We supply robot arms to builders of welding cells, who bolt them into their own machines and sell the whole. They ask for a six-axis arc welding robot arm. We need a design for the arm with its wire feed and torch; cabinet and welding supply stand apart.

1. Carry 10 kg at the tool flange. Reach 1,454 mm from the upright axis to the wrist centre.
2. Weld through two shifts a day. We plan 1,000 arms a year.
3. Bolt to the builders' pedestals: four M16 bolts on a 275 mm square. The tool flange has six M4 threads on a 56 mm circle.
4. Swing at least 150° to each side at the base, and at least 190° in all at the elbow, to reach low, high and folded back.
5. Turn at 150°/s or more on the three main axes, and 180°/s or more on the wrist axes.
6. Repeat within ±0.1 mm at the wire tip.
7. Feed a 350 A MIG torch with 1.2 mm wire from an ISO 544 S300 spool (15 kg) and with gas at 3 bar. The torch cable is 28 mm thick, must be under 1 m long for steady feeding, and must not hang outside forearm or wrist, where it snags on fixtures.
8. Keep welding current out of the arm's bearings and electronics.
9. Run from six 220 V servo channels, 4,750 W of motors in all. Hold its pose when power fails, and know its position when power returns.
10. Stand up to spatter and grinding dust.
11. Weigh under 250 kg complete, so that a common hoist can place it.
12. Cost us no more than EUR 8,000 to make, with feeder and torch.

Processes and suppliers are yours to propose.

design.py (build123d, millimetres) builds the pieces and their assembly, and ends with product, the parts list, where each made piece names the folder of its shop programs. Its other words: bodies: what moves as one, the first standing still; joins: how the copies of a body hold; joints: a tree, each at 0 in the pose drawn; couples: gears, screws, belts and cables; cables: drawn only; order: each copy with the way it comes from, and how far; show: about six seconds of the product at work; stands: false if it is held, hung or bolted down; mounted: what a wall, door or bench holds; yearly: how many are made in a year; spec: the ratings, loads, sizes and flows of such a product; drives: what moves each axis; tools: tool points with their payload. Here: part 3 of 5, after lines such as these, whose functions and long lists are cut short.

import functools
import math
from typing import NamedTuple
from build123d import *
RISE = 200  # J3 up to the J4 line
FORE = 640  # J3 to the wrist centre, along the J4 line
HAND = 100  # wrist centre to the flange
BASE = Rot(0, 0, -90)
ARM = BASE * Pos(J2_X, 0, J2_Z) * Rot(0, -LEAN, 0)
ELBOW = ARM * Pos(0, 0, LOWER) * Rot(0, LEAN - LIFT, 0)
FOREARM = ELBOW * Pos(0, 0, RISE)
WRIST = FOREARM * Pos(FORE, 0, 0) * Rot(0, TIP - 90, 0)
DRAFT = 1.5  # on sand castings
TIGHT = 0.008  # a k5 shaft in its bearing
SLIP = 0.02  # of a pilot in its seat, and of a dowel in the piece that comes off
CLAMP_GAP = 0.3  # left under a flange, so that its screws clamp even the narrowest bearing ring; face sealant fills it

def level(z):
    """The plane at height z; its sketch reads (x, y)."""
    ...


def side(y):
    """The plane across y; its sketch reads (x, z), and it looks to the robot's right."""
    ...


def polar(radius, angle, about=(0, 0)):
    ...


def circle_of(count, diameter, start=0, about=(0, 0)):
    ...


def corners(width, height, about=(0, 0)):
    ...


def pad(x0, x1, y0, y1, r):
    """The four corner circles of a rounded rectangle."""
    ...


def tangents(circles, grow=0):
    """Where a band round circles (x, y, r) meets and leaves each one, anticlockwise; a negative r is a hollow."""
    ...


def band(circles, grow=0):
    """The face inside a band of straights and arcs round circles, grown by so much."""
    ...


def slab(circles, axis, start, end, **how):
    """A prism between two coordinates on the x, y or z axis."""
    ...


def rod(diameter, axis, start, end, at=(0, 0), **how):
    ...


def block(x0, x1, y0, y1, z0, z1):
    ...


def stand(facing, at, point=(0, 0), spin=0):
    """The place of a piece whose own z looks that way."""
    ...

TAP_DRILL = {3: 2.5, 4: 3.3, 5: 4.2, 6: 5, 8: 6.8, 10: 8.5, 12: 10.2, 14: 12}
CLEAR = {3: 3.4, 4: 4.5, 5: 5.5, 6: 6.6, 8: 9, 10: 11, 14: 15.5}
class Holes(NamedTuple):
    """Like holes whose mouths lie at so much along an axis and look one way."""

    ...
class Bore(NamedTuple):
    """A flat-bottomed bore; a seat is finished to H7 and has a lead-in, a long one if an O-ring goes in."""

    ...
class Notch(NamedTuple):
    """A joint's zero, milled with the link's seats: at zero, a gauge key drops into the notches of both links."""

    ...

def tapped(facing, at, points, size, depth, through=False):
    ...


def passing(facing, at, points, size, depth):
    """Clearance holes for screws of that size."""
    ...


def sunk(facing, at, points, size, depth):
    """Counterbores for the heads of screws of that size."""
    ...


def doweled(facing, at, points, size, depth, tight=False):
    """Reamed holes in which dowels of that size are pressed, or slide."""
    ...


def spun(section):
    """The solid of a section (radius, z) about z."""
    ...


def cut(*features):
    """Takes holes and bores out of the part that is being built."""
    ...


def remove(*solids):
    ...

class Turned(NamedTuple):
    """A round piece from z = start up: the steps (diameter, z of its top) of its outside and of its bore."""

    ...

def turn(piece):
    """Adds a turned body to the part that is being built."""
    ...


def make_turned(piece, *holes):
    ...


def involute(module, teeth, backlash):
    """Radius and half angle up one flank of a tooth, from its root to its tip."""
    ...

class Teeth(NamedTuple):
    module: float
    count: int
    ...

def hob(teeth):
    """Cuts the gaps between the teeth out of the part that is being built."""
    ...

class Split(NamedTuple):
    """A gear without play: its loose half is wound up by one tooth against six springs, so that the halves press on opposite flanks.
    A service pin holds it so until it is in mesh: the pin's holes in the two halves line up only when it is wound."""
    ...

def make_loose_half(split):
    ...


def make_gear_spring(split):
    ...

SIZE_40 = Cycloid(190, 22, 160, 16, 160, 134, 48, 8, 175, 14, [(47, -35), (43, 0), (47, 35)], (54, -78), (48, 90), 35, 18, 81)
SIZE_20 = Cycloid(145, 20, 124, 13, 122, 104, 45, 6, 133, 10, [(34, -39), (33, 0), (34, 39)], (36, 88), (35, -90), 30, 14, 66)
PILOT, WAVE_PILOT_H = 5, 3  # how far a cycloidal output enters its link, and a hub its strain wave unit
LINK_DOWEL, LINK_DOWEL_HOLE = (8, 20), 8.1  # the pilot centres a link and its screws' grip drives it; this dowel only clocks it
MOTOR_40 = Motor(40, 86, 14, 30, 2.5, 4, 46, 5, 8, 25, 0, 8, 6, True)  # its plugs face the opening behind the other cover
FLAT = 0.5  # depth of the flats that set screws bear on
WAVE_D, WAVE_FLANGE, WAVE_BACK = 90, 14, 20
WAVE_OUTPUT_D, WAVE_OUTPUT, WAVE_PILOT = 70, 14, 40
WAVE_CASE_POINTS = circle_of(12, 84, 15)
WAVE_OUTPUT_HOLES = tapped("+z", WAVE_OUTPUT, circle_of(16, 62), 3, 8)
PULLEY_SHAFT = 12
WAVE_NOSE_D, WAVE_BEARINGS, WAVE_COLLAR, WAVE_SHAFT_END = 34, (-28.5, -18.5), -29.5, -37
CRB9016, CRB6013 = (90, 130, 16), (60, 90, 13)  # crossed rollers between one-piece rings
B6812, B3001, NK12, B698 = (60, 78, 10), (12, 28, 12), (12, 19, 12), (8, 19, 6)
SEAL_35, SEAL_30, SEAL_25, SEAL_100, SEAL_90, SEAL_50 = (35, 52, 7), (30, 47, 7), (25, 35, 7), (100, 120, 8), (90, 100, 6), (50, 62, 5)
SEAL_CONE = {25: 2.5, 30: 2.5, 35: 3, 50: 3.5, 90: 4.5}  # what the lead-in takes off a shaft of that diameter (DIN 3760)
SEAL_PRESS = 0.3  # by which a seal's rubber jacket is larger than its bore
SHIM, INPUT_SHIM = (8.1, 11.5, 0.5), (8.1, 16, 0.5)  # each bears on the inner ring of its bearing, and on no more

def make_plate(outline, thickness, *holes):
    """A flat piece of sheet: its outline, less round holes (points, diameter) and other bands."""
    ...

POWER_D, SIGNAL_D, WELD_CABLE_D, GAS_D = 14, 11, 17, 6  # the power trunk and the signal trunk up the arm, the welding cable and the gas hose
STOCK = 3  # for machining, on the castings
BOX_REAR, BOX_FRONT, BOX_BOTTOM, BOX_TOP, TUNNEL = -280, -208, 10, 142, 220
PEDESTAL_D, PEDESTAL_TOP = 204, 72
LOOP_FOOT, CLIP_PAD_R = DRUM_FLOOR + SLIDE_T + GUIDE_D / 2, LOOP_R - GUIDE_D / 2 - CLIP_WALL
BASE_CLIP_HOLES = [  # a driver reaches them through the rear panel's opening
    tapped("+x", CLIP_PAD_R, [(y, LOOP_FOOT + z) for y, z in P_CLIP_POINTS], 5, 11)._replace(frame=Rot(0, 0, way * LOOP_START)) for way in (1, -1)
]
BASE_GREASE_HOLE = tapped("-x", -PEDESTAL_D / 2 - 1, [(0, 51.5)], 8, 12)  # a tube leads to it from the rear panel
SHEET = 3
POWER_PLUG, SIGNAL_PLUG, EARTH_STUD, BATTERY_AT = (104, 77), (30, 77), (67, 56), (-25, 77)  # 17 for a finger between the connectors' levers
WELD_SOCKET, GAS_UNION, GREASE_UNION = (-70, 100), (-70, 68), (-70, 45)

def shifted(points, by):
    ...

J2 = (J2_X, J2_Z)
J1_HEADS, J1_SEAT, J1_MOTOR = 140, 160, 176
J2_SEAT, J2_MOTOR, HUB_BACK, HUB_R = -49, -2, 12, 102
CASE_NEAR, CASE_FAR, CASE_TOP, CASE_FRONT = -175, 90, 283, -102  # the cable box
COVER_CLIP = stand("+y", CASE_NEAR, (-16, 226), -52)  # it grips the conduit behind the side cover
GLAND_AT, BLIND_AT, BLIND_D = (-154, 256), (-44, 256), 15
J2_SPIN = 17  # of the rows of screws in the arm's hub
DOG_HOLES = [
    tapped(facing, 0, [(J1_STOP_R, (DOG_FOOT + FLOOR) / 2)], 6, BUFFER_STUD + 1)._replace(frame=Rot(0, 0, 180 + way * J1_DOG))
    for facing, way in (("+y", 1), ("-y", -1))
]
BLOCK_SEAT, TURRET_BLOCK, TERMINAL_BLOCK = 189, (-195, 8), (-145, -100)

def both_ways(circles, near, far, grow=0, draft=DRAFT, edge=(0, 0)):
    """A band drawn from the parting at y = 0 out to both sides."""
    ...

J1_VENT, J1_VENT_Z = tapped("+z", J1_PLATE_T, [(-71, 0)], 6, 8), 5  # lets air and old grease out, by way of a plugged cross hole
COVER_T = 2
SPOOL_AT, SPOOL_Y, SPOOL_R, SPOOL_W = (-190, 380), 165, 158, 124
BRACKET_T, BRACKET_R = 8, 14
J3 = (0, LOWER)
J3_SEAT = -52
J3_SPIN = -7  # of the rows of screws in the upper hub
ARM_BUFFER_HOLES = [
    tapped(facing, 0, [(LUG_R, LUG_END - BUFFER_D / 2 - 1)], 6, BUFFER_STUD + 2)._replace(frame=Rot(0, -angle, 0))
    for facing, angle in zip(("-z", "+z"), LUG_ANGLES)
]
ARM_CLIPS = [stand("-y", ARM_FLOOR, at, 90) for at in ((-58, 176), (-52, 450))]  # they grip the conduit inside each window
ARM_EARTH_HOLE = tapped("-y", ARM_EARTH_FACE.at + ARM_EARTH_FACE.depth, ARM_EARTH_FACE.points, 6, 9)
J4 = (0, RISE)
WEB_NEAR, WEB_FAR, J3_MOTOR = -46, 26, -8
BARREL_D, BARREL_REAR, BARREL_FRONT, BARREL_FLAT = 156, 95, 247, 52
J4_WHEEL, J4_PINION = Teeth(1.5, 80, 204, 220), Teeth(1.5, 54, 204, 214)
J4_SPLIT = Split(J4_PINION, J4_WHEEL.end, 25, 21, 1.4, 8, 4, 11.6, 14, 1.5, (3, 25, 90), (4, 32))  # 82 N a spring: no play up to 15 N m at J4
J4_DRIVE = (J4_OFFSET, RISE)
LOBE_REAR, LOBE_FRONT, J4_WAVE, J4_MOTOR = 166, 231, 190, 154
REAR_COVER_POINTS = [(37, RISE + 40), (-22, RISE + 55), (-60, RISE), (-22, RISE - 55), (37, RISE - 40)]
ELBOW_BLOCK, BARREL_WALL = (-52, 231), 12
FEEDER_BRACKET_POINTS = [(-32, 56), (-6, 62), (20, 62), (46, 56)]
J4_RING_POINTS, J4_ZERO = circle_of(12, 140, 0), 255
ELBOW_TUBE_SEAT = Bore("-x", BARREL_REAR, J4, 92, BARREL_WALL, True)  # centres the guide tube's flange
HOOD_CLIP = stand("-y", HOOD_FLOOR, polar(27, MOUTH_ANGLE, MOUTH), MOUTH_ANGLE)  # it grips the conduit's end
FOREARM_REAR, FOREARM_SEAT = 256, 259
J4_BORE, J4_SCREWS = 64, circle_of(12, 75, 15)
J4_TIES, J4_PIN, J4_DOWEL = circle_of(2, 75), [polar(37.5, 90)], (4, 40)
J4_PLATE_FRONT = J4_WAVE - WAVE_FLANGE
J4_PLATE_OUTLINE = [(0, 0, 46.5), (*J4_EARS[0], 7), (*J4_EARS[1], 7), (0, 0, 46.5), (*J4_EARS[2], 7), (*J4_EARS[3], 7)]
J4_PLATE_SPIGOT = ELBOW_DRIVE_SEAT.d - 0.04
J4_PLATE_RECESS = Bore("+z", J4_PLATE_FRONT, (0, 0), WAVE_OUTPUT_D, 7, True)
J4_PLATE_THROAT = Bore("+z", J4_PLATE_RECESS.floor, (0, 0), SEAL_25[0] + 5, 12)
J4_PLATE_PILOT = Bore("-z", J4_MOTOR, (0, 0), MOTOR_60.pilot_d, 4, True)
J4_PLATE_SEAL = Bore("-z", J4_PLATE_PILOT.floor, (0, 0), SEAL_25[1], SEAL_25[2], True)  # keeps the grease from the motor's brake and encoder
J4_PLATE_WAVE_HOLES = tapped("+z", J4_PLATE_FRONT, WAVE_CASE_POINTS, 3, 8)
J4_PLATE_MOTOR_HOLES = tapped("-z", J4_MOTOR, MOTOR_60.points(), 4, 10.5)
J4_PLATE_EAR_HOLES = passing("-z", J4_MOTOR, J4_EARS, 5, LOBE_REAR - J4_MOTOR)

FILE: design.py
def make_j4_motor_plate():
    with BuildPart() as plate:
        add(slab(J4_PLATE_OUTLINE, "z", J4_MOTOR, LOBE_REAR))
        turn(Turned(LOBE_REAR - 2, [(J4_PLATE_SPIGOT, J4_PLATE_FRONT)]))
        cut(J4_PLATE_RECESS, J4_PLATE_THROAT, J4_PLATE_PILOT, J4_PLATE_SEAL, J4_PLATE_WAVE_HOLES, J4_PLATE_MOTOR_HOLES, J4_PLATE_EAR_HOLES)
    return plate.part


TUBE_D, TUBE_WALL, TUBE_END = 48.3, 2, 300
REAR_COVER_T = 6
# The tube's turned end stops on a shoulder in a long socket, whose flange is piloted in the elbow: its tip is true within 0.6
TUBE_SEAT_D, TUBE_SOCKET_D, TUBE_SOCKET_END, TUBE_FLANGE_T = 48, 54, BARREL_REAR + 30, 8
GUIDE_TUBE = Turned(BARREL_REAR, [(TUBE_SEAT_D - SLIP, TUBE_SOCKET_END + 1), (TUBE_D, TUBE_END)], [(TUBE_D - 2 * TUBE_WALL, TUBE_END)], 0.4)
TUBE_FLANGE = Turned(
    BARREL_REAR - REAR_COVER_T,
    [(TUBE_SOCKET_D, BARREL_REAR), (ELBOW_TUBE_SEAT.d - SLIP, BARREL_REAR + TUBE_FLANGE_T), (TUBE_SOCKET_D, TUBE_SOCKET_END)],
    [(TUBE_D - 2 * TUBE_WALL, GUIDE_TUBE.start), (TUBE_SEAT_D + SLIP, TUBE_SOCKET_END)],
)
TUBE_FLANGE_HOLES = tapped("-z", BARREL_REAR, circle_of(3, 72, 60), 4, TUBE_FLANGE_T, True)


def make_rear_cover():
    outline = [(37, RISE + 40, 13), (-5, RISE, 68), (37, RISE - 40, 13)]
    return make_plate(outline, REAR_COVER_T, (REAR_COVER_POINTS, CLEAR[5]), (shifted(TUBE_FLANGE_HOLES.points, J4), CLEAR[4]), ([J4], TUBE_SOCKET_D + 1))


def make_tube_flange():
    return make_turned(TUBE_FLANGE, TUBE_FLANGE_HOLES)


def make_guide_tube():
    """Parts the torch cable from the wrist motors' leads."""
    return make_turned(GUIDE_TUBE)


# The feeder's plastic housing keeps its motor, valve and screws off the live wire (IEC 60974-5); a pad and bushes insulate it again
FEEDER_FOOT, PAD_T, BUSH_D, BUSH_FLANGE = 150, 5, 13, 3
TRAY_Z, TRAY_X, TRAY_Y = FEEDER_FOOT - PAD_T, (-238, -56), -42
TRAY_UNDER = TRAY_Z - BRACKET_T
FEEDER_POINTS = [(-215, -10), (-75, -10)]
FEEDER_HOLES = tapped("-z", FEEDER_FOOT, FEEDER_POINTS, 10, 18)
BRACKET_WEB = [
    (TRAY_X[0], TRAY_UNDER - BRACKET_R), (TRAY_X[0], 102), (-50, 44), (60, 44), (60, 70), (0, 80), (TRAY_X[1], 112), (TRAY_X[1], TRAY_UNDER - BRACKET_R),
]
TRAY_SLOTS = [[(x + way * 4, y, BUSH_D / 2 + 0.25) for way in (-1, 1)] for x, y in FEEDER_POINTS]  # they set the torch cable's tension


def make_feeder_bracket():
    bend_y, bend_z = WEB_FAR - BRACKET_R, BRACKET_WEB[0][1]
    with BuildPart() as bracket:
        with BuildSketch(side(WEB_FAR + BRACKET_T)):
            Polygon(*BRACKET_WEB, align=None)
        extrude(amount=BRACKET_T)
        bend = rod(2 * (BRACKET_R + BRACKET_T), "x", *TRAY_X, (bend_y, bend_z)) - rod(2 * BRACKET_R, "x", *TRAY_X, (bend_y, bend_z))
        add(bend & block(*TRAY_X, bend_y, 100, bend_z, 200))
        add(block(*TRAY_X, TRAY_Y, bend_y, TRAY_UNDER, TRAY_Z))
        remove([slab(slot, "z", TRAY_Z, TRAY_UNDER) for slot in TRAY_SLOTS])
        cut(passing("-y", WEB_FAR, FEEDER_BRACKET_POINTS, 6, BRACKET_T))
    return bracket.part


def make_feeder_pad():
    return make_plate(pad(TRAY_X[0] + 4, TRAY_X[1] - 4, TRAY_Y, WEB_FAR - BRACKET_R, 6), PAD_T, (FEEDER_POINTS, BUSH_D + 0.5))


def make_insulating_bush():
    """z = 0 under the tray."""
    return make_turned(Turned(-BUSH_FLANGE, [(22, 0), (BUSH_D, BRACKET_T + PAD_T - 1)], [(10.2, BRACKET_T + PAD_T - 1)], 0.3))


FEEDER_SIDE = [(-128, 196, 66), (-222, 232, 12), (-224, FEEDER_FOOT + 8, 8), (-68, FEEDER_FOOT + 8, 8)]
FEEDER_REAR, FEEDER_NOSE, FEEDER_HALF, FEEDER_DRIVE = -275, -18, 44, FEEDER_SIDE[0][:2]
OUTLET_D, OUTLET_REAR, TERMINAL_FRONT, TERMINAL_FOOT, TORCH_CABLE_D = 40, -58, -28, 158, 28
TERMINAL, TERMINAL_AT = pad(-54, TERMINAL_FRONT, TERMINAL_FOOT, 190, 4), (-41, 169)
# The cable's lug is bent upward, so that the cable arches round the lower arm when the elbow folds back
TERMINAL_SIDE, TERMINAL_BEND, TERMINAL_L = -14, 45, 12
TERMINAL_LUG = stand("-y", TERMINAL_SIDE, TERMINAL_AT) * Rot(-TERMINAL_BEND, 0, 0)
BOOT_T, BOOT_STRETCH = 2.5, 1.4
GAS_INLET, GAS_INLET_END = (-74, 168), 54  # of its valve
FEEDER_MOTOR_HOLES = tapped("+y", FEEDER_HALF, circle_of(3, 82, 90, FEEDER_DRIVE), 5, 12)
FEEDER_COVER = -62
FEEDER_LID_HOLES = tapped("-y", -FEEDER_HALF, [polar(57, angle, FEEDER_DRIVE) for angle in range(30, 131, 25)], 4, 10)
FEEDER_COVER_HOLES = tapped("-y", FEEDER_COVER, [(-194, 238), (-200, 210)], 4, 10)
FEEDER_CLAMP_HOLE = tapped("-y", -FEEDER_HALF, [(-68, RISE)], 6, 30, True)


def make_feeder():
    """The four-roll feeder's housing, with the cover of its inlet and terminals behind it; lid and cover are one with it."""
    with BuildPart() as feeder:
        add(both_ways(FEEDER_SIDE, -FEEDER_HALF, FEEDER_HALF, draft=0, edge=(5, 5)))
        add(slab([(-198, 258, 18), (-244, 277, 11), (-222, 228, 30), (-196, 188, 16)], "y", 10, FEEDER_COVER + 5, edge=8))
        add(slab([(-192, 232, 19), (-191, 186, 20)], "y", 8, FEEDER_COVER, edge=4))  # its raised front lobe
        add(rod(96, "y", -FEEDER_HALF, -50, FEEDER_DRIVE, edge=3))  # lid over the rolls
        add(rod(22, "x", -225, FEEDER_REAR, (-8, RISE), edge=2))  # wire inlet
        add(rod(11, "y", FEEDER_HALF - 1, GAS_INLET_END, GAS_INLET, edge=1))
        remove(rod(30, "x", -50, -75, J4), rod(70, "y", 36, 50, FEEDER_DRIVE))
        cut(FEEDER_HOLES, FEEDER_MOTOR_HOLES, FEEDER_CLAMP_HOLE, FEEDER_LID_HOLES, FEEDER_COVER_HOLES)
    return feeder.part


def make_feeder_motor():
    with BuildPart() as motor:
        add([rod(69.9, "y", 37, 70, FEEDER_DRIVE), rod(94, "y", FEEDER_HALF, FEEDER_HALF + 6, FEEDER_DRIVE), rod(62, "y", 70, 150, FEEDER_DRIVE, edge=6)])
        cut(passing("-y", FEEDER_HALF, FEEDER_MOTOR_HOLES.points, 5, 6))
    return motor.part


def make_feeder_outlet():
    """The copper block that takes the welding cable and the torch cable."""
    with BuildPart() as outlet:
        add([rod(30, "x", -75, OUTLET_REAR, J4), rod(OUTLET_D, "x", OUTLET_REAR, FEEDER_NOSE, J4, edge=2)])
        add(slab(TERMINAL, "y", TERMINAL_SIDE, 10))
        add(TERMINAL_LUG * rod(18, "z", -6, TERMINAL_L, edge=1))
    return outlet.part


def make_terminal_boot():
    """It is stretched over the whole outlet from the front, up to the housing, and hugs both cables."""
    lug, rear, front = pad(-30, 10, TERMINAL_FOOT, RISE - 8, 2), OUTLET_REAR - 12, FEEDER_NOSE + BOOT_T
    with BuildPart() as boot:
        add([rod(OUTLET_D + 2 * BOOT_T, "x", rear, front, J4, edge=2), rod(TORCH_CABLE_D + 2 * BOOT_T, "x", front, front + 10, J4)])
        add(slab(lug, "x", rear, TERMINAL_FRONT + BOOT_T, grow=BOOT_T, edge=2))
        remove(rod(OUTLET_D - BOOT_STRETCH, "x", rear, FEEDER_NOSE, J4), slab(lug, "x", rear, TERMINAL_FRONT), slab(FEEDER_SIDE, "y", -40, 40))
        remove(rod(TORCH_CABLE_D, "x", FEEDER_NOSE, front + 10, J4), TERMINAL_LUG * rod(WELD_CABLE_D, "z", 0, 40))
    return boot.part


# ---------------------------------------------------------------- forearm
J5 = (FORE, 0)
NEAR_RIM, FAR_RIM, RIM_WALL = -71, 85, 6
CHANNEL, FORK, SWING = 42, 60, 116  # half the torch cable's channel, half the fork's gap, and the room that the wrist turns in
FORK_R, SWELL = 56, 2  # of the fork's ends, and how far the draft swells them at the parting
FOREARM_SIDE = [(*J5, FORK_R), (378, -190, 294), (316, 54, 50), (288, 12, 27), (388, -72, -84)]
FOREARM_MIDDLE, FOREARM_BOX = (476, 20), (FOREARM_REAR - 5, FORE + FORK_R + 2, -60, 106)
RIM_POINTS = [(689, -13), (606, 59), (509, 78), (408, 97), (306, 97.5), (294, -8), (378, 17), (477, -4), (582, -36)]
BAY_X, BAY_FLOOR, CHANNEL_START, GAP_START = (285, 454), 31, 297, 462

J5_BELT, J6_BELT = (237, 166), (312.1, 168.5)  # centre distance and direction of the 625 and 775 mm belts
J5_DRIVE, J6_DRIVE = polar(*J5_BELT, J5), polar(*J6_BELT, J5)
J5_MOTOR, J6_MOTOR, J5_WAVE, J5_BEARING, J5_ZERO = FAR_RIM - 10, NEAR_RIM + 10, 66, 62, 25
TENSION_SPAN, TENSION_T, LEDGE = 72, 5, 8
TENSION_OUTLINE = pad(-46, 46, -22, 22, 8)
FOREARM_PILOT = Bore("-x", FOREARM_REAR, (0, 0), SEAL_100[0], FOREARM_SEAT - FOREARM_REAR, True)
FOREARM_TUBE_BORE = Bore("-x", CHANNEL_START - 10, (0, 0), 52, 22)
FOREARM_J4_HOLES = tapped("-x", FOREARM_SEAT, J4_SCREWS, 5, 13)
FOREARM_DOWEL_HOLE = doweled("-x", FOREARM_SEAT, J4_PIN, J4_DOWEL[0], 9)
FOREARM_NOTCHES = [
    Notch("-x", FOREARM_REAR, (0, 0), J4_ZERO, (74.5, 78), 6), Notch("-y", NEAR_RIM, J5, J5_ZERO, (FORK_R, FORK_R + 4), -FORK - NEAR_RIM + 0.5),
]
# The seat ends behind its bearing, for the wave unit locates the wrist
FOREARM_BEARING_SEAT = Bore("-y", NEAR_RIM, J5, B6812[1] - 0.02, -NEAR_RIM - J5_BEARING + 0.4, True)
FOREARM_SHOULDER = Bore("-y", FOREARM_BEARING_SEAT.floor, J5, B6812[1] - 4, 3)
FOREARM_WAVE_SEAT = Bore("+y", FAR_RIM, J5, WAVE_D, FAR_RIM - J5_WAVE, True)
FOREARM_WAVE_BORE = Bore("+y", J5_WAVE, J5, WAVE_OUTPUT_D + 2, J5_WAVE - FORK + 1)
FOREARM_WAVE_HOLES = tapped("+y", J5_WAVE, [(FORE + x, z) for x, z in WAVE_CASE_POINTS], 3, J5_WAVE - FORK, True)
FOREARM_RIM_HOLES = [
    tapped("-y", NEAR_RIM, RIM_POINTS[1:], 4, 10),
    tapped("+y", FAR_RIM, RIM_POINTS, 4, 10),
    tapped("-y", NEAR_RIM, RIM_POINTS[:1], 4, -FORK - NEAR_RIM, True),
]
FOREARM_TIP_HOLE = Holes("+y", FAR_RIM, RIM_POINTS[:1], TAP_DRILL[4], FAR_RIM - FORK, through=True)
EDGE_BOSS, CHANNEL_BOSS = (RIM_POINTS[7][0], -9, 8), (503, 6, 16)  # under a cover screw, and on the far wall of the torch cable's channel
FOREARM_LEDGE_HOLES = [
    tapped(facing, at, [(x - TENSION_SPAN / 2, z), (x + TENSION_SPAN / 2, z)], 5, LEDGE, True)
    for facing, at, (x, z) in (("-y", J6_MOTOR, J6_DRIVE), ("+y", J5_MOTOR, J5_DRIVE))
]


@functools.cache
def forearm_shell():
    """The forearm as cast, without its core."""
    with BuildPart() as shell:
        add(stand("+x", 0) * spun([(0, FOREARM_REAR - STOCK - 2), (75, FOREARM_REAR - STOCK - 2), (65, 420), (0, 420)]))
        add(both_ways(pad(FOREARM_REAR - STOCK - 2, 500, -99, 99, 5), -80, 80), mode=Mode.INTERSECT)
        remove(both_ways([(430, -162, 170)], -90, 90, draft=-DRAFT))
        add([both_ways(outline, NEAR_RIM - 2, FAR_RIM + 2, grow=SWELL) for outline in (FOREARM_SIDE, [EDGE_BOSS])])
    return shell.part


def belt_tray(rim, ledge, drive):
    """The hollow behind one cover, with the ledge that carries a motor."""
    way, (x, z) = math.copysign(1, rim), drive
    with BuildPart() as tray:
        add(slab(FOREARM_SIDE, "y", rim + 25 * way, (CHANNEL + 5) * way, grow=-RIM_WALL, edge=3))
        remove(rod(2 * SWING + 10, "y", 0, (FORK + 6) * way, J5), rod(92 if way < 0 else 104, "y", 0, rim + 2 * way, J5))
        remove([slab([(*p, 5.5)], "y", 0, rim + 2 * way) for p in RIM_POINTS])
        add(slab(FOREARM_SIDE, "y", 0, (CHANNEL + 9) * way, grow=SWELL - RIM_WALL - 1) & slab(pad(*BAY_X, BAY_FLOOR, 140, 8), "y", -90, 90))
        window = slab(pad(x - 30, x + 30, z - 21.5, z + 21.5, 4), "y", -90, 90)  # for the motor
        remove(slab(pad(x - 52, x + 52, BAY_FLOOR - 8, 140, 6), "y", ledge - LEDGE * way, ledge + 2 * way) - window)
    return tray.part


@functools.cache
def forearm_room():
    with BuildPart() as room:
        add([belt_tray(NEAR_RIM, J6_MOTOR, J6_DRIVE), belt_tray(FAR_RIM, J5_MOTOR, J5_DRIVE)])
        add(slab(pad(CHANNEL_START, 760, -CHANNEL, CHANNEL, 36), "z", -100, BAY_FLOOR - 5, edge=10))
        add([slab(pad(GAP_START, 740, -CHANNEL, CHANNEL, 16), "z", -100, 130), rod(2 * SWING, "y", -FORK, FORK, J5)])
        remove(slab([CHANNEL_BOSS], "y", CHANNEL + 1, CHANNEL - 4, draft=10, edge=1.5))
        add([rod(J4_BORE, "x", FOREARM_REAR - 35, CHANNEL_START - 8), rod(TUBE_D - 4, "x", FOREARM_SEAT, CHANNEL_START + 20)])
        add(slab(pad(277, CHANNEL_START - 6, -14, 14, 5), "z", 20, 52))  # leads to the wrist motors
        add([
            rod(FOREARM_SHOULDER.d - 5, "y", 0, NEAR_RIM - 25, J5),
            rod(FOREARM_WAVE_BORE.d - 5, "y", 0, FAR_RIM, J5),
            rod(WAVE_D - 5, "y", J5_WAVE + 2, FAR_RIM + 25, J5),
        ])
    return room.part


def make_forearm():
    with BuildPart() as forearm:
        add(forearm_shell())
        remove(forearm_room())
        remove(block(200, FOREARM_REAR, -99, 99, -99, 120), block(200, 720, -99, NEAR_RIM, -99, 120), block(200, 720, FAR_RIM, 99, -99, 120))
        for at, (x, z) in ((J6_MOTOR, J6_DRIVE), (J5_MOTOR, J5_DRIVE)):
            remove(Pos(x, 0, z) * slab(TENSION_OUTLINE, "y", at, at + math.copysign(4, at), grow=2))
        remove([notch.solid() for notch in FOREARM_NOTCHES])
        cut(FOREARM_PILOT, FOREARM_TUBE_BORE, FOREARM_J4_HOLES, FOREARM_DOWEL_HOLE, FOREARM_BEARING_SEAT, FOREARM_SHOULDER)
        cut(FOREARM_WAVE_SEAT, FOREARM_WAVE_BORE, FOREARM_WAVE_HOLES, FOREARM_TIP_HOLE, *FOREARM_RIM_HOLES, *FOREARM_LEDGE_HOLES)
    return forearm.part


BELT_COVER_H, BELT_COVER_WALL, BELT_COVER_EAR, RIM_STOCK = 25, 3.5, 21, 1.5  # 3.5 clear of the pulleys


def belt_cover_shell(way):
    """A cover as cast, without its core; y = 0 on its rim, and its back toward that way."""
    return slab(FOREARM_SIDE, "y", -RIM_STOCK * way, BELT_COVER_H * way, draft=3, edge=6)


def belt_cover_room(way):
    hollow = slab(FOREARM_SIDE, "y", -RIM_STOCK * way, (BELT_COVER_H - BELT_COVER_WALL) * way, grow=-BELT_COVER_WALL, draft=3, edge=2.5)
    return hollow - [rod(15, "y", BELT_COVER_H * way, -RIM_STOCK * way, p, draft=3) for p in RIM_POINTS]


def belt_cover_holes(way):
    back = "+y" if way > 0 else "-y"
    scallops = Holes(back, BELT_COVER_H * way, RIM_POINTS, 11, BELT_COVER_H - BELT_COVER_EAR, "sunk")
    return passing(back, BELT_COVER_H * way, RIM_POINTS, 4, BELT_COVER_H), scallops


def make_near_belt_cover():
    with BuildPart() as cover:
        add(belt_cover_shell(-1))
        remove(belt_cover_room(-1), block(200, 720, 0, 9, -99, 120))
        cut(*belt_cover_holes(-1))
    return cover.part


def make_far_belt_cover():
    with BuildPart() as cover:
        add(mirror(make_near_belt_cover(), Plane.XZ, mode=Mode.PRIVATE))
    return cover.part


TENSION_HOLES = tapped("+z", TENSION_T, MOTOR_40.points(), 4, TENSION_T, True)


def make_tension_plate():
    """Carries a wrist motor, and slides to tighten its belt."""
    slots = [[(x - 2, 0, CLEAR[5] / 2), (x + 2, 0, CLEAR[5] / 2)] for x in (-TENSION_SPAN / 2, TENSION_SPAN / 2)]
    return make_plate(TENSION_OUTLINE, TENSION_T, ([(0, 0)], MOTOR_40.pilot_d + 0.2), (TENSION_HOLES.points, 4), *slots)


# HTD 5M belts and their pulleys
BELT_PITCH, BELT_W, BELT_BACK = 5, 9, 1.7
TOOTH_H, TOOTH_R, TOOTH_ROOT_R = 2.06, 1.49, 0.43  # the belt's 5M tooth
GROOVE_DEPTH, GROOVE_R, GROOVE_TIP_R, GROOVE_FLANK = 2.16, 1.56, 0.48, 7  # the pulley's 5M groove (JB/T 7512.2)
RIM_CUT = 0.2  # the blanks are so much larger, for the cutter forms the tips too
SMALL_TEETH, LARGE_TEETH = Teeth(BELT_PITCH / math.pi, 20, 9, 19), Teeth(BELT_PITCH / math.pi, 40, 1.8, 14.5)
SMALL_SEAT, LARGE_SEAT = MOTOR_40.shaft_l - TENSION_T - 1, 7  # where each stops on its shaft; the large one is hollow, and reaches over its bearing


def pulley_d(teeth):
    return round(teeth.module * teeth.count - 1.14, 2)


def pulley_outline(teeth):
    """The circles of a pulley's section: for each groove a tip, the hollow and the other tip; one groove lies on x."""
    rim = pulley_d(teeth) / 2
    hollow, tip = rim - GROOVE_DEPTH + GROOVE_R, rim - GROOVE_TIP_R
    apart = GROOVE_FLANK + math.degrees(math.asin((GROOVE_R + GROOVE_TIP_R - hollow * math.sin(math.radians(GROOVE_FLANK))) / tip))
    groove = [(tip, -apart, GROOVE_TIP_R), (hollow, 0, -GROOVE_R), (tip, apart, GROOVE_TIP_R)]
    return [(*polar(out, 360 * k / teeth.count + angle), r) for k in range(teeth.count) for out, angle, r in groove]


SMALL_PULLEY = Turned(
    0, [(18, SMALL_TEETH.start), (pulley_d(SMALL_TEETH) + RIM_CUT, SMALL_TEETH.end), (36, 21)], [(MOTOR_40.shaft_d + SLIP, SMALL_SEAT), (5, 21)], 0.3,
)
LARGE_PULLEY = Turned(
    0, [(68, LARGE_TEETH.start), (pulley_d(LARGE_TEETH) + RIM_CUT, LARGE_TEETH.end)],
    [(WAVE_NOSE_D + 3, LARGE_SEAT), (PULLEY_SHAFT + SLIP, LARGE_TEETH.end)], 0.3,
)
SMALL_PULLEY_HOLE = tapped("+x", 9, [(0, 4.5)], 4, 6, True)
LARGE_PULLEY_HOLE = tapped("+x", pulley_d(LARGE_TEETH) / 2, [(0, 10.7)], 4, 27, True)


def make_pulley(blank, teeth, hole):
    with BuildPart() as pulley:
        turn(blank)
        with BuildSketch(level(teeth.start)):
            Circle(pulley_d(teeth))
            add(band(pulley_outline(teeth)), mode=Mode.SUBTRACT)
        extrude(amount=teeth.end - teeth.start, mode=Mode.SUBTRACT)
        cut(hole)
    return pulley.part


def make_small_pulley():
    return make_pulley(SMALL_PULLEY, SMALL_TEETH, SMALL_PULLEY_HOLE)


def make_large_pulley():
    return make_pulley(LARGE_PULLEY, LARGE_TEETH, LARGE_PULLEY_HOLE)


def belt_tooth():
    """It stands on x, and points to +y."""
    rise = TOOTH_H - TOOTH_R
    root = math.sqrt((TOOTH_R + TOOTH_ROOT_R) ** 2 - (rise - TOOTH_ROOT_R) ** 2)
    flank = polar(TOOTH_R, math.degrees(math.atan2(TOOTH_ROOT_R - rise, root)), (0, rise))
    foot = [(-root, 0), (-root, -BELT_BACK / 2), (root, -BELT_BACK / 2), (root, 0)]
    fillets = [Edge.make_tangent_arc((way * root, 0), (-way, 0), (way * flank[0], flank[1])) for way in (-1, 1)]
    return Face(Wire([*Wire.make_polygon(foot, close=False).edges(), *fillets, Edge.make_three_point_arc(flank, (0, TOOTH_H), (-flank[0], flank[1]))]))


def make_belt(span):
    """The large pulley lies at the origin, the small one along x. The teeth that are in mesh are left out."""
    wheels = [(0, 0, pulley_d(LARGE_TEETH) / 2 + 0.02), (span, 0, pulley_d(SMALL_TEETH) / 2 + 0.02)]
    large, small = tangents(wheels)
    with BuildPart() as belt:
        with BuildSketch():
            add(band(wheels, BELT_BACK) - band(wheels))
            for start, end in ((Vector(large[2]), Vector(small[0])), (Vector(small[2]), Vector(large[0]))):
                run = Plane(start, x_dir=end - start, z_dir=(0, 0, 1)).location
                with Locations([run * Pos(s, 0) for s in range(15, int((end - start).length) - 12, BELT_PITCH)]):
                    add(belt_tooth())
        extrude(amount=BELT_W)
    return belt.part


# ---------------------------------------------------------------- wrist
WRIST_HALF, WRIST_FOOT, WRIST_PARTING, WRIST_FLOOR, WRIST_ARC = FORK - 2, -87, -60, -49, 177
WRIST_POINTS = corners(92, 92)
CHEEK_NEAR, CHEEK_FAR, CHEEK_BOSS = -24, 30, 26  # the inner faces
LAYSHAFT = (0, -44)
J6_WHEEL, J6_PINION = Teeth(1, 72, -73, -63), Teeth(1, 16, -73, -58.5)
J6_SPLIT = Split(J6_WHEEL, -59, SEAL_50[0], 29.5, 0.7, 4, 7, 8.5, 11.1, 1, (2, 27, 45), (2.5, 31))  # 25 N a spring: no play up to 4.4 N m at the flange
J6_BEARING, GEAR_ROOF, J6_BORE, TORCH_BORE = -74, -57, 46, 44
# Each mitre gear is shimmed to 0.02 of play, which is 0.02 mm at the wire's tip; sizes from the apex
MITRE, MITRE_FACE, MITRE_BACK, MITRE_HUB = Teeth(1.5, 20, 11, 17.4, 0.01), 7, 23, 16
MITRE_SEAT = MITRE_BACK + SHIM[2]
J5_HUB_POINTS, TRUNNION_POINTS = circle_of(4, 26, 45), circle_of(5, 52, 90)
WRIST_TRUNNION_SEAT = Bore("-y", -WRIST_HALF, (0, 0), B6812[0], 2, True)
WRIST_MITRE_ROOM = Bore("-y", WRIST_TRUNNION_SEAT.floor, (0, 0), 45, 27)
WRIST_CAP_SEAT = Bore("-y", WRIST_MITRE_ROOM.floor, (0, 0), 37, 6)
WRIST_TRUNNION_HOLES = tapped("-y", WRIST_TRUNNION_SEAT.floor, TRUNNION_POINTS, 3, 12)
WRIST_WAVE_ROOM = Bore("+y", WRIST_HALF, (0, 0), WAVE_OUTPUT_D + 1, 14)
WRIST_HUB_SEAT = Bore("+y", WRIST_WAVE_ROOM.floor, (0, 0), 48, 6, True)
WRIST_HUB_HOLES = passing("+y", WRIST_HUB_SEAT.floor, J5_HUB_POINTS, 6, WRIST_HUB_SEAT.floor - CHEEK_BOSS + 1)
WRIST_HUB_HEADS = sunk("-y", CHEEK_BOSS - 1, J5_HUB_POINTS, 6, 7)
J5_PIN, J5_DOWEL = [(18, 0)], (5, 12)  # the seat centres the hub, and this dowel clocks it
WRIST_DOWEL_HOLE = doweled("+y", WRIST_HUB_SEAT.floor, J5_PIN, J5_DOWEL[0], 7)
WRIST_SEAT = Bore("-z", WRIST_FOOT, (0, 0), 100, J6_BEARING - WRIST_FOOT, True)
WRIST_GEAR_ROOM = Bore("-z", J6_BEARING, (0, 0), 80, GEAR_ROOF - J6_BEARING)
WRIST_SEAL_SEAT = Bore("-z", GEAR_ROOF, (0, 0), SEAL_50[1], SEAL_50[2], True)
WRIST_SEAL_LIP = Bore("-z", WRIST_SEAL_SEAT.floor, (0, 0), SEAL_50[0] + 2, 5)  # right through the floor between the cheeks
WRIST_THROAT = Bore("-z", WRIST_SEAL_LIP.floor, (0, 0), J6_BORE + 2, 6)
KEEPERS, KEEPER_SLIDE = circle_of(2, 26, 0, LAYSHAFT), 0.7  # two washers, slid in above the pinion, keep the layshaft's bearings in
WRIST_PINION_ROOMS = [
    Bore("-z", WRIST_FOOT, centre, d, GEAR_ROOF - WRIST_FOOT)
    for centre, d in ((LAYSHAFT, 21), *((point, 11) for point in circle_of(2, 26 + 2 * KEEPER_SLIDE, 0, LAYSHAFT)))
]
WRIST_LAYSHAFT_SEAT = Bore("-z", GEAR_ROOF, LAYSHAFT, NK12[1], -MITRE_SEAT - GEAR_ROOF, True)
WRIST_HUB_WAY = Holes("-z", -MITRE_SEAT, [LAYSHAFT], MITRE_HUB + 1, 8, "sunk")
WRIST_KEEPER_HOLES = tapped("-z", GEAR_ROOF, KEEPERS, 3, 7)
WRIST_PLATE_HOLES = tapped("-z", WRIST_FOOT, WRIST_POINTS, 5, 12)
# Grease goes in over the mitre gears, down through the layshaft's open bearings, and out of the gear room at the front
CHEEK_R = 44
WRIST_GREASE_HOLES = [tapped("+z", CHEEK_R, [(0, -35)], 6, 8), tapped("+x", WRIST_HALF - 1, [(-27, -65)], 6, 9)]
WRIST_GREASE_WAYS = [Holes(holes.facing, holes.at, holes.points, TAP_DRILL[6], depth) for holes, depth in zip(WRIST_GREASE_HOLES, (23, 30))]
J5_SCALE = -14  # with the wrist straight, one notch faces the fork's, and the other its scale
WRIST_NOTCHES = [Notch("-y", -WRIST_HALF, (0, 0), angle - 90, (FORK_R, FORK_R + 8), 1) for angle in (J5_ZERO, J5_SCALE)]


def cheek(radius, start, end):
    flare = radius + 27
    return slab([(0, 0, radius), (-flare, -26, -25), (-90, -62, 10), (90, -62, 10), (flare, -26, -25)], "y", start, end)


@functools.cache
def wrist_shell():
    """The wrist as cast."""
    x, y, shift = WRIST_POINTS[0][0], WRIST_HALF - 4, WRIST_ARC - WRIST_HALF
    ring = [(x, y, 8), (-x, y, 8), (shift, 0, WRIST_ARC), (-x, -y, 8), (x, -y, 8), (-shift, 0, WRIST_ARC)]
    with BuildPart() as shell:
        add([cheek(CHEEK_R, -70, 0), cheek(50, 0, 70)])
        add(slab(ring, "z", WRIST_PARTING, 60, draft=1), mode=Mode.INTERSECT)
        gap = [(CHEEK_NEAR + 6, WRIST_FLOOR + 6, 6), (CHEEK_FAR - 6, WRIST_FLOOR + 6, 6), (CHEEK_FAR - 4, 70, 6), (CHEEK_NEAR + 4, 70, 6)]
        remove(slab(gap, "x", -70, 70))
        boss = slab([(0, 0, 23), (-21, -56, 4), (21, -56, 4)], "y", CHEEK_BOSS - 2, CHEEK_FAR + 4)
        add(boss - slab([(CHEEK_BOSS - 11, -70, 10), (CHEEK_BOSS - 9, 40, 10)], "x", -40, 40))
        add(slab(ring, "z", WRIST_PARTING, WRIST_FOOT - 2, draft=1))
        remove(
            rod(WRIST_GEAR_ROOM.d - 5, "z", WRIST_FOOT - 2, WRIST_PARTING - 0.5, draft=3, edge=3),
            rod(WRIST_SEAT.d - 5, "z", WRIST_FOOT - 2, J6_BEARING - 2, draft=3, edge=2),
        )
    return shell.part


def make_wrist():
    with BuildPart() as wrist:
        add(wrist_shell())
        remove(block(-70, 70, -70, 70, -99, WRIST_FOOT), block(-70, 70, WRIST_HALF, 70, -99, 70), block(-70, 70, -70, -WRIST_HALF, -99, 70))
        cut(WRIST_TRUNNION_SEAT, WRIST_MITRE_ROOM, WRIST_CAP_SEAT, WRIST_TRUNNION_HOLES, WRIST_WAVE_ROOM, WRIST_HUB_SEAT, WRIST_HUB_HOLES, WRIST_HUB_HEADS)
        cut(WRIST_SEAT, WRIST_GEAR_ROOM, WRIST_SEAL_SEAT, WRIST_SEAL_LIP, WRIST_THROAT, WRIST_PLATE_HOLES)
        cut(*WRIST_PINION_ROOMS, WRIST_LAYSHAFT_SEAT, WRIST_HUB_WAY, WRIST_KEEPER_HOLES, WRIST_DOWEL_HOLE)
        cut(*WRIST_GREASE_WAYS, *WRIST_GREASE_HOLES)
        remove([notch.solid() for notch in WRIST_NOTCHES])
    return wrist.part


# The pieces of the J5 axis are drawn about their own z, which runs outward from the wrist's middle
J5_OUTPUT = J5_WAVE - WAVE_OUTPUT
J5_HUB = Turned(WRIST_HUB_SEAT.floor, [(WRIST_HUB_SEAT.d - 0.02, J5_OUTPUT - 4), (WAVE_OUTPUT_D, J5_OUTPUT), (WAVE_PILOT - 0.02, J5_OUTPUT + WAVE_PILOT_H)])
J5_HUB_HOLES = [
    passing("+z", J5_OUTPUT, WAVE_OUTPUT_HOLES.points, 3, 4),
    tapped("+z", J5_OUTPUT + WAVE_PILOT_H, J5_HUB_POINTS, 6, J5_OUTPUT + WAVE_PILOT_H - J5_HUB.start, True),
    doweled("-z", J5_HUB.start, J5_PIN, J5_DOWEL[0], 7, tight=True),
]
INPUT_BEARING, TRUNNION_END = MITRE_SEAT - LAYSHAFT[1], 73.5
INPUT_COLLAR = INPUT_BEARING + B3001[2]
INPUT_PULLEY = INPUT_COLLAR + 2 - LARGE_SEAT
TRUNNION = Turned(
    -WRIST_TRUNNION_SEAT.floor,
    [(B6812[0] + TIGHT, J5_BEARING + B6812[2]), (64, TRUNNION_END), (WAVE_NOSE_D, INPUT_COLLAR + 1.5)],
    [(39, INPUT_BEARING), (B3001[1] - 0.025, INPUT_COLLAR), (25, INPUT_COLLAR + 1.5)],
    0.3,
)
TRUNNION_HOLES = [passing("+z", TRUNNION_END, TRUNNION_POINTS, 3, TRUNNION_END - TRUNNION.start), sunk("+z", TRUNNION_END, TRUNNION_POINTS, 3, 3.5)]
MITRE_BORE, MITRE_SCREW = 8, 20
INPUT_TOE = MITRE.start - LAYSHAFT[1]
INPUT_SHAFT = Turned(  # its end and its step stop short, so that the end screw clamps mitre gear, shim and inner ring against the collar
    INPUT_TOE + CLAMP_GAP,
    [
        (MITRE_BORE, INPUT_BEARING + CLAMP_GAP), (B3001[0] + TIGHT, INPUT_COLLAR), (INPUT_SHIM[1], INPUT_PULLEY + LARGE_SEAT),
        (PULLEY_SHAFT, INPUT_PULLEY + LARGE_TEETH.end),
    ],
    edge=0.3,
)
INPUT_END_HOLE = tapped("-z", INPUT_SHAFT.start, [(0, 0)], 4, 8.5)
INPUT_FLATS = [(MITRE_BORE, 61, 67), (PULLEY_SHAFT, 82, 88.5)]  # on that diameter, from and to
UPPER_BEARING = -MITRE_SEAT - B698[2]
LAYSHAFT_BLANK = Turned(
    J6_PINION.start,
    [(J6_PINION.tip_d, J6_PINION.end), (NK12[0], GEAR_ROOF + NK12[2] + 1), (10.5, UPPER_BEARING), (B698[0] + TIGHT, -MITRE_SEAT), (MITRE_BORE, -MITRE.start)],
    edge=0.3,
)
LAYSHAFT_FLATS, CENTRE_HOLE = [(MITRE_BORE, -23, -17)], 3
BEARING_SPACER = Turned(GEAR_ROOF + NK12[2], [(NK12[1] - 0.1, UPPER_BEARING)], [(16, UPPER_BEARING)], 0.3)


def make_j5_hub():
    return make_turned(J5_HUB, *J5_HUB_HOLES)


def make_trunnion():
    return make_turned(TRUNNION, *TRUNNION_HOLES)


def flats(places):
    return [block(d / 2 - FLAT, d, -d, d, start, end) for d, start, end in places]


def make_j6_input_shaft():
    with BuildPart() as shaft:
        turn(INPUT_SHAFT)
        remove(flats(INPUT_FLATS))
        cut(INPUT_END_HOLE)
    return shaft.part


def make_layshaft():
    with BuildPart() as shaft:
        turn(LAYSHAFT_BLANK)
        hob(J6_PINION)
        remove(spun([(0, -MITRE.start), (CENTRE_HOLE / 2, -MITRE.start), (0, -MITRE.start - CENTRE_HOLE * math.sqrt(3) / 2)]))
        remove(flats(LAYSHAFT_FLATS))
    return shaft.part


def make_bearing_spacer():
    return make_turned(BEARING_SPACER)


MITRE_HOLE = tapped("+x", MITRE_HUB / 2, [(0, MITRE_SCREW)], 4, 5, True)


def make_mitre_gear():
    """z = 0 at the apex of its cone."""
    pitch, root2 = MITRE.module * MITRE.count / 2, math.sqrt(2)
    flank = [(math.tan(math.pi / 4 + math.atan(r / pitch / root2 - 1)), a * root2) for r, a in involute(MITRE.module, MITRE.count * root2, MITRE.backlash)]
    tooth, heel, toe = [(r, -a) for r, a in flank] + flank[::-1], 2 * pitch, 2 * pitch - MITRE_FACE * root2
    with BuildPart() as gear:
        add(
            Solid.make_loft(
                [Wire.make_polygon([(*polar(r * z, a + 360 * k / MITRE.count), z) for k in range(MITRE.count) for r, a in tooth]) for z in (7.5, MITRE.end)],
                ruled=True,
            )
        )
        add(
            spun([(0, MITRE.start), (toe - MITRE.start, MITRE.start), (toe - 8, 8), (heel - 12, 12), (heel - MITRE.end, MITRE.end), (0, MITRE.end)]),
            mode=Mode.INTERSECT,
        )
        turn(Turned(MITRE.end - 1, [(MITRE_HUB, MITRE_BACK)], edge=0.2))
        cut(Holes("+z", MITRE_BACK, [(0, 0)], MITRE_BORE + 0.02, MITRE_BACK, through=True), MITRE_HOLE)
    return gear.part


def make_end_cap():
    """A steel cup in a rubber jacket."""
    with BuildPart() as cap:
        turn(Turned(0, [(WRIST_CAP_SEAT.d + SEAL_PRESS, 5)], edge=0.3))
        remove(rod(WRIST_CAP_SEAT.d - 2.2, "z", 0, 3.8))
    return cap.part


J6_JOINT, PLATE_FACE, TOOL_CIRCLE = -80, -97, 56
J6_SCREWS, TOOL_POINTS, TOOL_DOWEL = circle_of(6, 54), circle_of(6, TOOL_CIRCLE, 30), [polar(TOOL_CIRCLE / 2, 15)]
J6_GEAR = Turned(
    J6_JOINT + CLAMP_GAP,
    [(CRB6013[0] - SLIP, J6_BEARING), (68, J6_WHEEL.start), (J6_WHEEL.tip_d, J6_WHEEL.end), (SEAL_50[0], WRIST_FLOOR - 1)],
    [(J6_BORE, WRIST_FLOOR - 1)],
    cones=(0, SEAL_CONE[SEAL_50[0]]),
)
J6_PIN, J6_DOWEL = [polar(26.5, 30)], (3, 10)
J6_GEAR_HOLES = [
    tapped("-z", J6_GEAR.start, J6_SCREWS, 3, 10), doweled("-z", J6_GEAR.start, J6_PIN, J6_DOWEL[0], 7),
    J6_SPLIT.pin_hole("-z", J6_GEAR.start, J6_WHEEL.end - J6_GEAR.start),
]
FLANGE_DOWEL_HOLE = doweled("+z", J6_JOINT, J6_PIN, J6_DOWEL[0], 6, tight=True)
J6_NOTCHES = [Notch("-z", PLATE_FACE, (0, 0), 0, radii, 1) for radii in ((40.5, 41.5), (53.5, 59))]  # in the flange and in its plate
FLANGE_LIP = 4  # of the plate, under the bearing's outer ring; the four corner screws are drawn to 3 kN, which bends it to 115 MPa
TOOL_PILOT = 64
FLANGE = Turned(
    -HAND,
    [(TOOL_PILOT - 0.02, PLATE_FACE), (SEAL_90[0], WRIST_FOOT - FLANGE_LIP - 0.5), (68, WRIST_FOOT), (CRB6013[0] + TIGHT, J6_JOINT)],
    [(J6_BORE, J6_JOINT)],
)
FLANGE_PLUG_HOLE = tapped("-z", -HAND, J6_GEAR_HOLES[2].points, 3, 7)  # the split gear's service pin is drawn out here
FLANGE_PIN_WAY = Holes("-z", -HAND, FLANGE_PLUG_HOLE.points, TAP_DRILL[3], HAND + J6_JOINT, through=True)
FLANGE_HOLES = [
    passing("-z", -HAND, J6_SCREWS, 3, HAND + J6_JOINT),
    sunk("-z", -HAND, J6_SCREWS, 3, 3.5),
    tapped("-z", -HAND, TOOL_POINTS, 4, 8),
    Holes("-z", -HAND, TOOL_DOWEL, 3.98, 6, "reamed"),
]
FLANGE_PLATE_OUTLINE = [c for k, p in enumerate(WRIST_POINTS) for c in ((*p, 7.5), (*polar(WRIST_HALF - WRIST_ARC, 90 * k + 90), WRIST_ARC))]
FLANGE_PLATE_SPIGOT = WRIST_SEAT.d - 0.04
FLANGE_PLATE_BACK, FLANGE_PLATE_TOP = WRIST_FOOT - CLAMP_GAP, J6_BEARING - 0.5
FLANGE_PLATE_SEAT = Bore("+z", FLANGE_PLATE_TOP, (0, 0), CRB6013[1], FLANGE_PLATE_TOP - WRIST_FOOT, True)
FLANGE_PLATE_SHOULDER = Bore("+z", WRIST_FOOT, (0, 0), 80, FLANGE_LIP + 0.5)
FLANGE_PLATE_SEAL = Bore("-z", PLATE_FACE, (0, 0), SEAL_90[1], SEAL_90[2], True)
FLANGE_PLATE_HOLES = [passing("-z", PLATE_FACE, WRIST_POINTS, 5, FLANGE_PLATE_BACK - PLATE_FACE), sunk("-z", PLATE_FACE, WRIST_POINTS, 5, 5)]


def make_j6_gear():
    with BuildPart() as gear:
        turn(J6_GEAR)
        hob(J6_WHEEL)
        remove(J6_SPLIT.pockets(-1), J6_SPLIT.ring_groove())
        cut(*J6_GEAR_HOLES)
    return gear.part


def make_j6_loose_half():
    return make_loose_half(J6_SPLIT)


def make_j6_gear_spring():
    return make_gear_spring(J6_SPLIT)


def make_flange():
    with BuildPart() as flange:
        turn(FLANGE)
        cut(*FLANGE_HOLES, FLANGE_DOWEL_HOLE, FLANGE_PIN_WAY, FLANGE_PLUG_HOLE)
        remove(J6_NOTCHES[0].solid())
    return flange.part


def make_flange_plate():
    with BuildPart() as plate:
        add([slab(FLANGE_PLATE_OUTLINE, "z", PLATE_FACE, FLANGE_PLATE_BACK), rod(FLANGE_PLATE_SPIGOT, "z", FLANGE_PLATE_BACK, FLANGE_PLATE_TOP)])
        cut(FLANGE_PLATE_SEAT, FLANGE_PLATE_SHOULDER, FLANGE_PLATE_SEAL, *FLANGE_PLATE_HOLES)
        remove(J6_NOTCHES[1].solid())
    return plate.part


# ---------------------------------------------------------------- torch
HOLDER_TOP, HOLDER_RING, HOLDER_BLOCK, HOLDER_END = -112, -124, -190, -222
INSULATOR_D, HOLDER_D, BLOCK_D, SHANK_D, STRAP = 76, 80, 60, 36, -22
HOLDER_POINTS, HOLDER_PIN = [polar(34, a) for a in (-110, -55, 0, 55, 110)], [polar(33, 180)]
KEY_W, KEY_OUT, SHANK_FLAT = 6, 2.5, 1  # two dowels and this key clock the bent torch to the flange
COLLAR_D = 49
SLEEVE = Turned(-HAND - 3, [(COLLAR_D, -HAND), (J6_BORE - 0.1, WRIST_FLOOR + 1)], [(TORCH_BORE, WRIST_FLOOR + 1)], 0.3)
INSULATOR = Turned(
    HOLDER_TOP,
    [(INSULATOR_D - 0.05, PLATE_FACE - 0.5)],
    [(TORCH_BORE, SLEEVE.start), (COLLAR_D + 0.3, -HAND), (TOOL_PILOT + 0.03, PLATE_FACE - 0.5)],
)
INSULATOR_HOLES = [
    passing("-z", HOLDER_TOP, TOOL_POINTS, 4, -HAND - HOLDER_TOP),
    sunk("-z", HOLDER_TOP, TOOL_POINTS, 4, 6),
    doweled("-z", HOLDER_TOP, TOOL_DOWEL, 4, -HAND - HOLDER_TOP)._replace(through=True),
    tapped("-z", HOLDER_TOP, HOLDER_POINTS, 4, 9),
    doweled("-z", HOLDER_TOP, HOLDER_PIN, 4, 7),
]
HOLDER = Turned(HOLDER_END, [(HOLDER_D, HOLDER_TOP + 2)], [(SHANK_D + 0.03, HOLDER_BLOCK), (52, HOLDER_TOP), (INSULATOR_D, HOLDER_TOP + 2)])
HOLDER_HOLES = passing("+z", HOLDER_TOP, HOLDER_POINTS, 4, HOLDER_TOP - HOLDER_RING)
HOLDER_DOWEL_HOLE = doweled("+z", HOLDER_TOP, HOLDER_PIN, 4, 8, tight=True)
HOLDER_MIDDLE, KEYWAY = (HOLDER_BLOCK + HOLDER_END) / 2, SHANK_D / 2 + KEY_OUT + 0.3
HOLDER_SET_HOLE = tapped("-y", -BLOCK_D / 2, [(0, HOLDER_MIDDLE)], 8, 13, True)
HOLDER_NOSE = [(0, 0, BLOCK_D / 2), (STRAP + 6, 33, -6), (STRAP - 5, 50, 5), (STRAP - 5, -50, 5), (STRAP + 6, -33, -6)]


def make_cable_sleeve():
    """Keeps the torch cable from chafing in the hollow flange."""
    return make_turned(SLEEVE)


def make_insulator():
    """Keeps the welding current out of the arm."""
    return make_turned(INSULATOR, *INSULATOR_HOLES)


def make_torch_holder():
    with BuildPart() as holder:
        turn(HOLDER)
        remove(block(STRAP, 50, -50, 50, HOLDER_BLOCK, HOLDER_RING))
        remove(block(STRAP, 50, -50, 50, HOLDER_END, HOLDER_BLOCK) - slab(HOLDER_NOSE, "z", HOLDER_END, HOLDER_BLOCK))
        remove(block(0, KEYWAY, -KEY_W / 2, KEY_W / 2, HOLDER_END, HOLDER_BLOCK))
        cut(HOLDER_HOLES, HOLDER_DOWEL_HOLE, HOLDER_SET_HOLE)
    return holder.part


TORCH_TOP, SENSOR, NECK_BLOCK, NECK_TOP, NECK_BEND, NECK_ANGLE = -168, (-240, -278), -320, -352, -380, 22
NOZZLE = Pos(0, 0, NECK_BEND) * Rot(0, NECK_ANGLE, 0)  # its z runs back up the bent neck
NECK_END, NOZZLE_END = -52, -144


def make_torch_shank():
    with BuildPart() as shank:
        turn(Turned(SENSOR[0], [(42, HOLDER_END), (SHANK_D, TORCH_TOP)], [(6, TORCH_TOP - 12), (28.5, TORCH_TOP)], 1))
        add(slab([(0, HOLDER_MIDDLE + z, (KEY_W - SLIP) / 2) for z in (-11, 11)], "x", SHANK_D / 2 - 3, SHANK_D / 2 + KEY_OUT, edge=0.3))
        remove(block(-10, 10, -SHANK_D, SHANK_FLAT - SHANK_D / 2, HOLDER_MIDDLE - 7, HOLDER_MIDDLE + 7))
        remove(rod(7, "y", -14.5, -20, (0, TORCH_TOP - 10)), rod(5, "y", -18, -24, (0, SENSOR[0] + 9)))
    return shank.part


def make_shock_sensor():
    with BuildPart() as sensor:
        turn(Turned(SENSOR[1], [(56, SENSOR[0])], [(6, SENSOR[0])], 2))
        remove([Rot(0, 0, a) * block(24, 30, -20, 20, *SENSOR[::-1]) for a in (-90, 90)])
    return sensor.part


def make_torch_body():
    with BuildPart() as body:
        turn(Turned(NECK_BLOCK, [(34, NECK_BLOCK + 16), (42, SENSOR[1])], [(6, SENSOR[1])], 3))
    return body.part


def make_neck_block():
    with BuildPart() as clamp:
        add(slab(pad(-22, 18, -17, 17, 7), "z", NECK_BLOCK, NECK_TOP, edge=2))
        remove(rod(6, "z", NECK_BLOCK, NECK_TOP), [rod(6, "y", -14, -20, (-14, NECK_BLOCK - z)) for z in (8, 24)])
    return clamp.part


def make_torch_neck():
    with BuildPart() as neck:
        with BuildLine() as path:
            FilletPolyline((0, 0, NECK_TOP), (0, 0, NECK_BEND), (NOZZLE * Pos(0, 0, NECK_END)).position, radius=80)
        with BuildSketch(level(NECK_TOP)):
            Circle(9)
            Circle(3, mode=Mode.SUBTRACT)
        sweep(path=path.line)
    return neck.part


def make_nozzle_nut():
    return make_turned(Turned(NECK_END - 10, [(22, NECK_END)], [(6, NECK_END)], 1))


def make_gas_nozzle():
    """With the gas diffuser and the contact tip inside it."""
    with BuildPart() as nozzle:
        turn(Turned(NOZZLE_END, [(22, NECK_END - 22), (20, NECK_END - 10)], [(16, NOZZLE_END + 40), (6, NECK_END - 10)], 2))
        add([rod(9, "z", NOZZLE_END + 42, NOZZLE_END + 2), rod(1.2, "z", NOZZLE_END + 2, NOZZLE_END - 10)])
        remove(rod(6, "z", NOZZLE_END + 43, NOZZLE_END + 30), rod(4, "y", -5, 5, (0, NOZZLE_END + 34)))
    return nozzle.part


# ---------------------------------------------------------------- places
PANEL_FACE = BOX_REAR - SHEET
LID_FACE = PANEL_FACE - SHEET
J1_REDUCER = BASE * Pos(0, 0, PEDESTAL_TOP)
J2_CASE, J2_CARRIER = BASE * stand("-y", J2_SEAT, J2), ARM * stand("-y", J2_SEAT, spin=J2_SPIN)
J3_CASE, J3_CARRIER = ELBOW * stand("-y", J3_SEAT), ARM * stand("-y", J3_SEAT, J3, J3_SPIN)
MOTOR_1 = BASE * stand("-z", J1_MOTOR, spin=-90)
MOTOR_2 = BASE * stand("-y", J2_MOTOR, J2, 180)
MOTOR_3 = ELBOW * stand("-y", J3_MOTOR, spin=-90)
MOTOR_4 = ELBOW * stand("+x", J4_MOTOR, J4_DRIVE, -90)

MOTOR_5 = FOREARM * stand("+y", J5_MOTOR, J5_DRIVE, 180)
MOTOR_6 = FOREARM * stand("-y", J6_MOTOR, J6_DRIVE)
SPOOL = BASE * stand("+y", SPOOL_Y, SPOOL_AT)
GLAND = BASE * stand("-y", CASE_NEAR - COVER_T, GLAND_AT)
SOCKET, UNION = BASE * stand("-x", PANEL_FACE, WELD_SOCKET), BASE * stand("-x", PANEL_FACE, GAS_UNION)
NIPPLE, FITTING = BASE * stand("-x", PANEL_FACE, GREASE_UNION), BASE * stand("-x", BASE_GREASE_HOLE.at, *BASE_GREASE_HOLE.points)
EARTH, ARM_EARTH = BASE * stand("+x", BOX_REAR, EARTH_STUD, 180), ARM * stand("-y", ARM_EARTH_HOLE.at, *ARM_EARTH_HOLE.points, 180)
TURRET_PLUGS_AT, WELD_TERMINAL_AT = (Pos(*at, BLOCK_SEAT) for at in (TURRET_BLOCK, TERMINAL_BLOCK))
ELBOW_PLUGS_AT = stand("+x", BARREL_REAR + BARREL_WALL, ELBOW_BLOCK)
BASE_CLIPS = [BASE * holes.frame * stand("+x", CLIP_PAD_R, (0, LOOP_FOOT)) for holes in BASE_CLIP_HOLES]
BUFFERS = [link * holes.frame * stand(holes.facing, holes.at, *holes.points) for link, pair in ((ARM, ARM_BUFFER_HOLES), (BASE, DOG_HOLES)) for holes in pair]
CONDUIT_CLIPS = [BASE * COVER_CLIP, *(ARM * place for place in ARM_CLIPS), ELBOW * HOOD_CLIP]
LINK_DOWELS = [
    place * Pos(*unit.dowel_points()[0], unit.output_z - LINK_DOWEL[1] / 2)
    for place, unit in ((J1_REDUCER, SIZE_40), (J2_CARRIER, SIZE_40), (J3_CARRIER, SIZE_20))
]
J1_PLATE_PLACE = BASE * Pos(0, 0, J1_SEAT)
PIPE = J1_PLATE_PLACE * Pos(*J1_VENT.points[0], J1_VENT.at)
J4_AXIS, J4_SIDE_AXIS = ELBOW * stand("+x", 0, J4), ELBOW * stand("+x", 0, J4_DRIVE)
J4_PINION_AXIS = J4_SIDE_AXIS * Rot(0, 0, 180 / J4_PINION.count - J4_SPLIT.play / 2)
J5_UNIT = FOREARM * stand("-y", J5_WAVE, J5)
NEAR_AXIS, FAR_AXIS = WRIST * stand("-y", 0), WRIST * stand("+y", 0)
LAYSHAFT_SPIN = (180 - J6_SPLIT.play / 2 * J6_WHEEL.count) / J6_PINION.count
LAYSHAFT_AXIS = WRIST * Pos(*LAYSHAFT) * Rot(0, 0, LAYSHAFT_SPIN - 90)
INPUT_AXIS = NEAR_AXIS * Rot(0, 0, LAYSHAFT_SPIN + 180 / MITRE.count)
